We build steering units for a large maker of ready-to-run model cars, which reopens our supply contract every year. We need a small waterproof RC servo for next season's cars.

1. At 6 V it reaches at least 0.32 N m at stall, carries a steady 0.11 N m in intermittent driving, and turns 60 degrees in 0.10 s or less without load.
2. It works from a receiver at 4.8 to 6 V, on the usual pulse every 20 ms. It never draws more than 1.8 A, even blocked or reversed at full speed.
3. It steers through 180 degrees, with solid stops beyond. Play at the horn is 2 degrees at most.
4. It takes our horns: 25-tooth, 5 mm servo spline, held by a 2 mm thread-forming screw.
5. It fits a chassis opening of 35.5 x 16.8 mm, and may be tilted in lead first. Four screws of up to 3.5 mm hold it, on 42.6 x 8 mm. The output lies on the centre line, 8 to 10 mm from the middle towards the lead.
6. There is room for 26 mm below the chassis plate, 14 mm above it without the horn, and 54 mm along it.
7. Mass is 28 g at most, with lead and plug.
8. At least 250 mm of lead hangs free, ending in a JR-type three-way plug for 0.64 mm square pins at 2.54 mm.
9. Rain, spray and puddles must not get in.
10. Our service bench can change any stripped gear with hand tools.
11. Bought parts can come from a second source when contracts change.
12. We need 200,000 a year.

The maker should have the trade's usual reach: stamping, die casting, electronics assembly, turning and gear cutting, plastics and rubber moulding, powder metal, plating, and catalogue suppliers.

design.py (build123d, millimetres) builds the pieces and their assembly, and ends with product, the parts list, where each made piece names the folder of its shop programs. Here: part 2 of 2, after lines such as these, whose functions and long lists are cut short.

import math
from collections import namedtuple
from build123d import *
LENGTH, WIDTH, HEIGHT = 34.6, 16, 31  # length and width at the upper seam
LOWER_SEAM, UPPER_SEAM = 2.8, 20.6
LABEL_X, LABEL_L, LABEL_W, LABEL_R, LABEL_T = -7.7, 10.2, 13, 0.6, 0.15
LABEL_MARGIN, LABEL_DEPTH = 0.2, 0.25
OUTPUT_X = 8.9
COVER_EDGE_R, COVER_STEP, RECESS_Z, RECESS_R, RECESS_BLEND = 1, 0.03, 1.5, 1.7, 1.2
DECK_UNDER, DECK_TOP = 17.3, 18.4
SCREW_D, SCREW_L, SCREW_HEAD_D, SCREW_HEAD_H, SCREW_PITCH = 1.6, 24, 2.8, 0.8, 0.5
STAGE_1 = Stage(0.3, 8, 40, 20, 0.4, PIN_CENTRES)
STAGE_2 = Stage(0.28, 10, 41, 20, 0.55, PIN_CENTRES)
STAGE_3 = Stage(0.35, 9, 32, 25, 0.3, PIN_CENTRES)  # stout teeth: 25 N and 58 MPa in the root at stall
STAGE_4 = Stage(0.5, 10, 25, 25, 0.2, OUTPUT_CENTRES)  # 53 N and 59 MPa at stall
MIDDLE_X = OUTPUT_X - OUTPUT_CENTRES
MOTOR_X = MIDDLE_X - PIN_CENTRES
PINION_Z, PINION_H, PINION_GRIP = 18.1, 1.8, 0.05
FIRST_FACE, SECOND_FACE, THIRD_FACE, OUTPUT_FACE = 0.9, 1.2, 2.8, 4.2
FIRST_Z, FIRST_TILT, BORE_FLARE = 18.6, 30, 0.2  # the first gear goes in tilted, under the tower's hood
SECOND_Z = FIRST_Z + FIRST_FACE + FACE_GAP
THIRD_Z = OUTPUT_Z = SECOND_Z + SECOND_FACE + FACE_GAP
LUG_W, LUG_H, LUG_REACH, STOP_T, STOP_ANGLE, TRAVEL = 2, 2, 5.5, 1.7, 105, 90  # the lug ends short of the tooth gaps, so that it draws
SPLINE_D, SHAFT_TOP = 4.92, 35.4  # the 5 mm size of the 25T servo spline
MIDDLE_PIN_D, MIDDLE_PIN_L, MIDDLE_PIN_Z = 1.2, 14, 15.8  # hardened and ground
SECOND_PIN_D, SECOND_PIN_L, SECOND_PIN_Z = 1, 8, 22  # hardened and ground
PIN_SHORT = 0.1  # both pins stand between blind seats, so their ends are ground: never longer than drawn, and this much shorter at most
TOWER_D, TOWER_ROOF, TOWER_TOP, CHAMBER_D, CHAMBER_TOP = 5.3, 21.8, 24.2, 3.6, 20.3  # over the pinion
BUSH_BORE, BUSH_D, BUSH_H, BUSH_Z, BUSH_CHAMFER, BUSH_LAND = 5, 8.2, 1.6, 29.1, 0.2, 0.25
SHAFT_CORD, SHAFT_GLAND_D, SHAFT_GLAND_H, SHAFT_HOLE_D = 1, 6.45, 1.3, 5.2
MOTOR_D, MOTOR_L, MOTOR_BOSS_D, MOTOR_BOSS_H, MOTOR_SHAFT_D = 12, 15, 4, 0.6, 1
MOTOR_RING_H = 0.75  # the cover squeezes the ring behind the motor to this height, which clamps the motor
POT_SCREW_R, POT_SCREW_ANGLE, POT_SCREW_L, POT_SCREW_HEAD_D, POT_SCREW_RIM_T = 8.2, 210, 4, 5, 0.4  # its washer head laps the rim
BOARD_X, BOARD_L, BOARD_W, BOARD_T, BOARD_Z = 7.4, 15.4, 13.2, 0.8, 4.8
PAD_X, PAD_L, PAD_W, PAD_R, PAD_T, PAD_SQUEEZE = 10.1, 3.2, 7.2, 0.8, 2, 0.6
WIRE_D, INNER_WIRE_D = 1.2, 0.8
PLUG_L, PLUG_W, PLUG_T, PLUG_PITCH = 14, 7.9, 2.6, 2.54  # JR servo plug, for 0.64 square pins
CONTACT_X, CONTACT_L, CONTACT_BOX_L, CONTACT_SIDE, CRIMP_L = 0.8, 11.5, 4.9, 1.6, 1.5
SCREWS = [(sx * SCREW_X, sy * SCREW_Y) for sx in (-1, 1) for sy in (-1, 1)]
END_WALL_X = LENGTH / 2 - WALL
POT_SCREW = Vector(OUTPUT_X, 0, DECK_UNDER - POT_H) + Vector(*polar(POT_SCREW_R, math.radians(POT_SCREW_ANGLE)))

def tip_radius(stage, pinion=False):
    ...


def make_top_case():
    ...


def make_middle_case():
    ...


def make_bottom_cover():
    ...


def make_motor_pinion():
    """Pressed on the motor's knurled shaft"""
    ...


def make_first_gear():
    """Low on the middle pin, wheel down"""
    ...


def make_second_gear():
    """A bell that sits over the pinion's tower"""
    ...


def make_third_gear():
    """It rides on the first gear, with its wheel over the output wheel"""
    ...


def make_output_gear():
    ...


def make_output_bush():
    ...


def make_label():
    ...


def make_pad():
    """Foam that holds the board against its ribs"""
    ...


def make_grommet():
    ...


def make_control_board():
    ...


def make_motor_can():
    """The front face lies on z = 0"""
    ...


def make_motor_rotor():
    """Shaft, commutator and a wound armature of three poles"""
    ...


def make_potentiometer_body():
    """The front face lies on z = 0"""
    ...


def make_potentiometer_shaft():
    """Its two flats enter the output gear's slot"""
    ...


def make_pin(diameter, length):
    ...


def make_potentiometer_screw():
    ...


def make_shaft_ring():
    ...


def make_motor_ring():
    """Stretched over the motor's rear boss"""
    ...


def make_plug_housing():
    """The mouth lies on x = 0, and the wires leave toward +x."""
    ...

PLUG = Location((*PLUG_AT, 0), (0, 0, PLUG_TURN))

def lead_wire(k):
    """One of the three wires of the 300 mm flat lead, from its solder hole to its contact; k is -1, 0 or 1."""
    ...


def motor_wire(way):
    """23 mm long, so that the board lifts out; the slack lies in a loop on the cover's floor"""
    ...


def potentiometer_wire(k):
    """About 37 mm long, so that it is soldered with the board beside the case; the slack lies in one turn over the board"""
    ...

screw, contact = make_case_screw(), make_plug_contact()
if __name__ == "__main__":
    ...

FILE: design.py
    assembly = Compound(children=[
        Location((0, 0, 0)) * make_middle_case(),  # Middle case-1
        Location((0, 0, 0)) * make_top_case(),  # Top case-1
        Location((0, 0, 0)) * make_bottom_cover(),  # Bottom cover-1
        Location((LABEL_X, 0, HEIGHT - LABEL_DEPTH)) * make_label(),  # Label-1
        Location((OUTPUT_X, 0, OUTPUT_Z)) * make_output_gear(),  # Output gear-1
        Location((MIDDLE_X, 0, THIRD_Z)) * make_third_gear(),  # Third gear-1
        Location((MOTOR_X, 0, SECOND_Z)) * make_second_gear(),  # Second gear-1
        Location((MIDDLE_X, 0, FIRST_Z)) * make_first_gear(),  # First gear-1
        Location((MOTOR_X, 0, PINION_Z)) * make_motor_pinion(),  # Motor pinion-1
        Location((MIDDLE_X, 0, MIDDLE_PIN_Z)) * make_pin(MIDDLE_PIN_D, MIDDLE_PIN_L),  # Middle pin-1
        Location((MOTOR_X, 0, SECOND_PIN_Z)) * make_pin(SECOND_PIN_D, SECOND_PIN_L),  # Second pin-1
        Location((OUTPUT_X, 0, BUSH_Z)) * make_output_bush(),  # Output bush-1
        Location((OUTPUT_X, 0, BUSH_Z + BUSH_H + SHAFT_GLAND_H / 2)) * make_shaft_ring(),  # Shaft ring-1
        Location((MOTOR_X, 0, DECK_UNDER)) * make_motor_can(),  # Motor can-1
        Location((MOTOR_X, 0, DECK_UNDER)) * make_motor_rotor(),  # Motor rotor-1
        Location((MOTOR_X, 0, DECK_UNDER - MOTOR_L - MOTOR_RING_H / 2)) * make_motor_ring(),  # Motor ring-1
        Location((OUTPUT_X, 0, DECK_UNDER)) * make_potentiometer_body(),  # Potentiometer body-1
        Location((OUTPUT_X, 0, DECK_UNDER)) * make_potentiometer_shaft(),  # Potentiometer shaft-1
        Location(POT_SCREW, (180, 0, 0)) * make_potentiometer_screw(),  # Potentiometer screw-1
        Location((BOARD_X, 0, BOARD_Z)) * make_control_board(),  # Control board-1
        Location((PAD_X, 0, BOARD_Z - PAD_T)) * make_pad(),  # Pad-1
        Location((END_WALL_X, 0, LOWER_SEAM)) * make_grommet(),  # Grommet-1
        *[Location((x, y, RECESS_Z), (180, 0, 0)) * screw for x, y in SCREWS],  # Case screw
        PLUG * make_plug_housing(),  # Plug housing-1
        *[PLUG * Location((CONTACT_X, k * PLUG_PITCH, PLUG_T / 2)) * contact for k in (-1, 0, 1)],  # Plug contact
    ])

    MOTOR = "brushed DC motor 12 x 15, 6 V, 20000 rpm, 2.7 mN m and 1.7 A at stall, knurled shaft 1 mm"
    POTENTIOMETER = "servo potentiometer 13 mm, 5k linear, 240 deg, flatted shaft 2 mm"
    SERVO_PLUG = "servo plug JR type, 3 crimp contacts at 2.54 mm, 3 A"
    UP, DOWN = [0, 0, 1], [0, 0, -1]

    product = {
        "name": "Slim 25 g digital RC servo",
        "yearly": 200000,
        "pieces": {
            "Top case": {"folder": "top_case", "material": "PBT-GF30", "finish": "#262626 plastic"},
            "Middle case": {"folder": "middle_case", "material": "PBT-GF30", "finish": "#262626 plastic"},
            "Bottom cover": {"folder": "bottom_cover", "material": "PBT-GF30", "finish": "#262626 plastic"},
            "Label": {"folder": "label", "material": "PET", "finish": "#101010 plastic"},
            "Output gear": {"folder": "output_gear", "material": "PA6-GF30", "finish": "white plastic"},
            "Third gear": {"folder": "third_gear", "material": "PA6-GF30", "finish": "white plastic"},
            "Second gear": {"folder": "second_gear", "material": "PA6-GF30", "finish": "white plastic"},
            "First gear": {"folder": "first_gear", "material": "PA6-GF30", "finish": "white plastic"},
            "Motor pinion": {"folder": "motor_pinion", "material": "brass C360", "finish": "brass"},
            "Output bush": {"folder": "output_bush", "material": "sintered bronze", "finish": "bronze"},
            "Control board": {"folder": "control_board", "material": "FR4", "finish": "green plastic"},
            "Pad": {"folder": "pad", "material": "foam", "finish": "dark grey foam"},
            "Grommet": {"folder": "grommet", "material": "rubber NBR", "finish": "black rubber"},
            "Middle pin": {"bought": f"hardened dowel pin 1.2 m6 x 14, ground to length 0/-{PIN_SHORT}, steel", "material": "hardened steel, 60 HRC", "finish": "ground steel", "grams": 0.12},
            "Second pin": {"bought": f"hardened dowel pin 1 m6 x 8, ground to length 0/-{PIN_SHORT}, steel", "material": "hardened steel, 60 HRC", "finish": "ground steel", "grams": 0.05},
            "Shaft ring": {"bought": "O-ring 4.7 x 1, NBR 70", "material": "rubber NBR", "finish": "black rubber", "grams": 0.01},
            "Motor ring": {"bought": "O-ring 3.5 x 1, NBR 70", "material": "rubber NBR", "finish": "black rubber", "grams": 0.01},
            "Motor can": {"bought": MOTOR, "material": "steel", "finish": "zinc steel", "grams": 6.2},
            "Motor rotor": {"bought": MOTOR, "material": "steel", "finish": "steel", "grams": 2.2},
            "Potentiometer body": {"bought": POTENTIOMETER, "material": "PBT-GF30", "finish": "black plastic", "grams": 0.75},
            "Potentiometer shaft": {"bought": POTENTIOMETER, "material": "brass", "finish": "brass", "grams": 0.45},
            "Potentiometer screw": {"bought": "thread-forming screw for plastics 1.6 x 4, washer head 5, cross recess", "material": "steel", "finish": "nickel", "grams": 0.13,
                                    "threads": [{"male": True, "d": SCREW_D, "pitch": -SCREW_PITCH, "from": [0, 0, 0], "to": [0, 0, -POT_SCREW_L]}]},
            "Case screw": {"bought": "thread-forming screw for plastics 1.6 x 24, small pan head, cross recess", "material": "steel", "finish": "nickel", "grams": 0.35,
                           "threads": [{"male": True, "d": SCREW_D, "pitch": -SCREW_PITCH, "from": [0, 0, 6 - SCREW_L], "to": [0, 0, -SCREW_L]}]},
            "Plug housing": {"bought": SERVO_PLUG, "material": "PA6", "finish": "#161616 plastic", "grams": 0.2},
            "Plug contact": {"bought": SERVO_PLUG, "material": "phosphor bronze", "finish": "gold", "grams": 0.07},
        },
        "bodies": {
            "case": ["Middle case-1"],
            "output": ["Output gear-1"],
            "wiper": ["Potentiometer shaft-1"],
            "third gear": ["Third gear-1"],
            "second gear": ["Second gear-1"],
            "first gear": ["First gear-1"],
            "rotor": ["Motor rotor-1", "Motor pinion-1"],
        },
        "joins": [
            ["Motor pinion-1", "Motor rotor-1", "press"],
            ["Potentiometer body-1", "Middle case-1", "press"],
            ["Second pin-1", "Middle case-1", "press"],
            ["Output bush-1", "Top case-1", "press"],
            ["Pad-1", "Control board-1", "glue"],
            ["Label-1", "Top case-1", "glue"],
        ],
        # The output's range lies between its stops; the controller keeps it to 90 degrees each way.
        "joints": [
            {"name": "output", "type": "hinge", "on": "case", "moves": "output", "at": [OUTPUT_X, 0, BUSH_Z], "axis": UP, "range": [-STOP_ANGLE, STOP_ANGLE]},
            {"name": "wiper", "type": "hinge", "on": "case", "moves": "wiper", "at": [OUTPUT_X, 0, DECK_UNDER], "axis": UP},
            {"name": "third gear", "type": "hinge", "on": "case", "moves": "third gear", "at": [MIDDLE_X, 0, THIRD_Z], "axis": UP},
            {"name": "second gear", "type": "hinge", "on": "case", "moves": "second gear", "at": [MOTOR_X, 0, TOWER_TOP], "axis": UP},
            {"name": "first gear", "type": "hinge", "on": "case", "moves": "first gear", "at": [MIDDLE_X, 0, FIRST_Z], "axis": UP},
            {"name": "rotor", "type": "hinge", "on": "case", "moves": "rotor", "at": [MOTOR_X, 0, DECK_UNDER], "axis": UP},
        ],
        "stops": [{"joint": "output", "at": way * STOP_ANGLE, "between": ["Output gear-1", "Top case-1"]} for way in (-1, 1)],
        "couples": [
            {"follows": "wiper", "drive": "output", "ratio": 1, "between": ["Potentiometer shaft-1", "Output gear-1"]},
            {"follows": "third gear", "drive": "output", "ratio": -STAGE_4.wheel / STAGE_4.pinion, "between": ["Third gear-1", "Output gear-1"]},
            {"follows": "second gear", "drive": "third gear", "ratio": -STAGE_3.wheel / STAGE_3.pinion, "between": ["Second gear-1", "Third gear-1"]},
            {"follows": "first gear", "drive": "second gear", "ratio": -STAGE_2.wheel / STAGE_2.pinion, "between": ["First gear-1", "Second gear-1"]},
            {"follows": "rotor", "drive": "first gear", "ratio": -STAGE_1.wheel / STAGE_1.pinion, "between": ["Motor pinion-1", "First gear-1"]},
        ],
        # At the 1.55 A limit, 2.46 mN m x 182 x 0.93 a greased stage = 0.335 N m; 20000 rpm / 182 = 0.09 s for 60 degrees.
        "drives": [{"joint": "output", "by": ["Motor can-1", "Motor rotor-1"], "rated": 0.11, "peak": 0.33, "speed": 600, "brake": False}],
        # 0.7 kg is the steady pull on a 15 mm horn. No horn is fitted, so it stands at the spline
        "tools": [{"on": "Output gear-1", "at": [OUTPUT_X, 0, SHAFT_TOP], "payload_kg": 0.7}],
        # 6 V rail: 4.8 to 6 V from the receiver, 1.8 A at most, on the lead's red and black wires (26 AWG; plug 3 A).
        #   It feeds the H-bridge of CSD17313 and SiA449 MOSFETs (5 A), whose two outputs reach the motor's tags by the red and black inner wires.
        #   The bridge is interlocked, and brakes with both inputs high. The motor's current returns through a shunt.
        # 3.3 V rail: MCP1703 regulator on the board, 5 mA, for the PIC12F1840 and the potentiometer.
        # Command: the white wire, through 4k7 to RA0. Angle: the potentiometer's wiper, by the yellow wire to RA2.
        # Motor current: the shunt, through 4k7 to RA1, whose comparator cuts each pulse short at 1.55 A, stalled or reversing.
        # It has no holding brake, fan or stop button: without pulses the bridge lets the motor coast.
        "cables": [
            *[{"d": WIRE_D, "finish": f"{colour} plastic", "through": lead_wire(k)} for k, colour in ((-1, "black"), (0, "red"), (1, "white"))],
            *[{"d": INNER_WIRE_D, "finish": f"{colour} plastic", "through": motor_wire(way)} for way, colour in ((-1, "black"), (1, "red"))],
            *[{"d": INNER_WIRE_D, "finish": f"{colour} plastic", "through": potentiometer_wire(k)} for k, colour in ((-1, "black"), (0, "yellow"), (1, "red"))],
        ],
        # The plug comes crimped on the lead and the grommet is stretched over it. Lead, inner wires and potentiometer are soldered to the board
        "order": [
            {"put": ["Middle case-1"]},
            {"put": ["First gear-1"], "path": [[1, 0, 0], [0, 0, 14]],
             "turn": {"at": [MIDDLE_X - tip_radius(STAGE_1), 0, FIRST_Z + FIRST_FACE], "axis": [0, -1, 0], "angle": FIRST_TILT}},
            {"put": ["Middle pin-1", "Second pin-1"], "from": UP, "travel": 12},
            {"group": "motor", "steps": [{"put": ["Motor can-1", "Motor rotor-1"]}, {"put": ["Motor pinion-1"], "from": UP, "travel": 5},
                                         {"put": ["Motor ring-1"], "from": DOWN, "travel": 5}]},
            {"put": ["@motor"], "from": DOWN, "travel": 22},
            {"put": ["Potentiometer body-1", "Potentiometer shaft-1"], "from": DOWN, "travel": 28},
            {"put": ["Potentiometer screw-1"], "from": DOWN, "travel": 16},
            {"group": "board", "steps": [{"put": ["Control board-1"]}, {"put": ["Pad-1"], "from": DOWN, "travel": 5}]},
            {"put": ["@board"], "from": DOWN, "travel": 8},
            {"put": ["Grommet-1"], "from": DOWN, "travel": 8},
            {"put": ["Second gear-1"], "from": UP, "travel": 14},
            {"put": ["Output gear-1"], "from": UP, "travel": 14},
            {"put": ["Third gear-1"], "from": UP, "travel": 16},
            {"group": "top", "steps": [{"put": ["Top case-1"]}, {"put": ["Shaft ring-1"], "from": DOWN, "travel": 14},
                                       {"put": ["Output bush-1"], "from": DOWN, "travel": 14}]},
            {"put": ["@top"], "from": UP, "travel": 18},
            {"put": ["Bottom cover-1"], "from": DOWN, "travel": 8},
            {"put": [f"Case screw-{n}" for n in (1, 2, 3, 4)], "from": DOWN, "travel": 26},
            {"put": ["Label-1"], "from": UP, "travel": 6},
            {"put": ["Plug housing-1", "Plug contact-1", "Plug contact-2", "Plug contact-3"], "from": UP, "travel": 10},
        ],
        "show": [{"move": {"output": angle}, "seconds": seconds}
                 for angle, seconds in ((TRAVEL, 1.2), (-TRAVEL, 2), (TRAVEL / 2, 1.4), (-TRAVEL / 4, 0.8), (0, 0.6))],
        "spec": {"grams": 25.3, "volts": 6, "watts": 10.8, "loads": [{"joint": "output", "newton_metres": 0.32}]},
    }
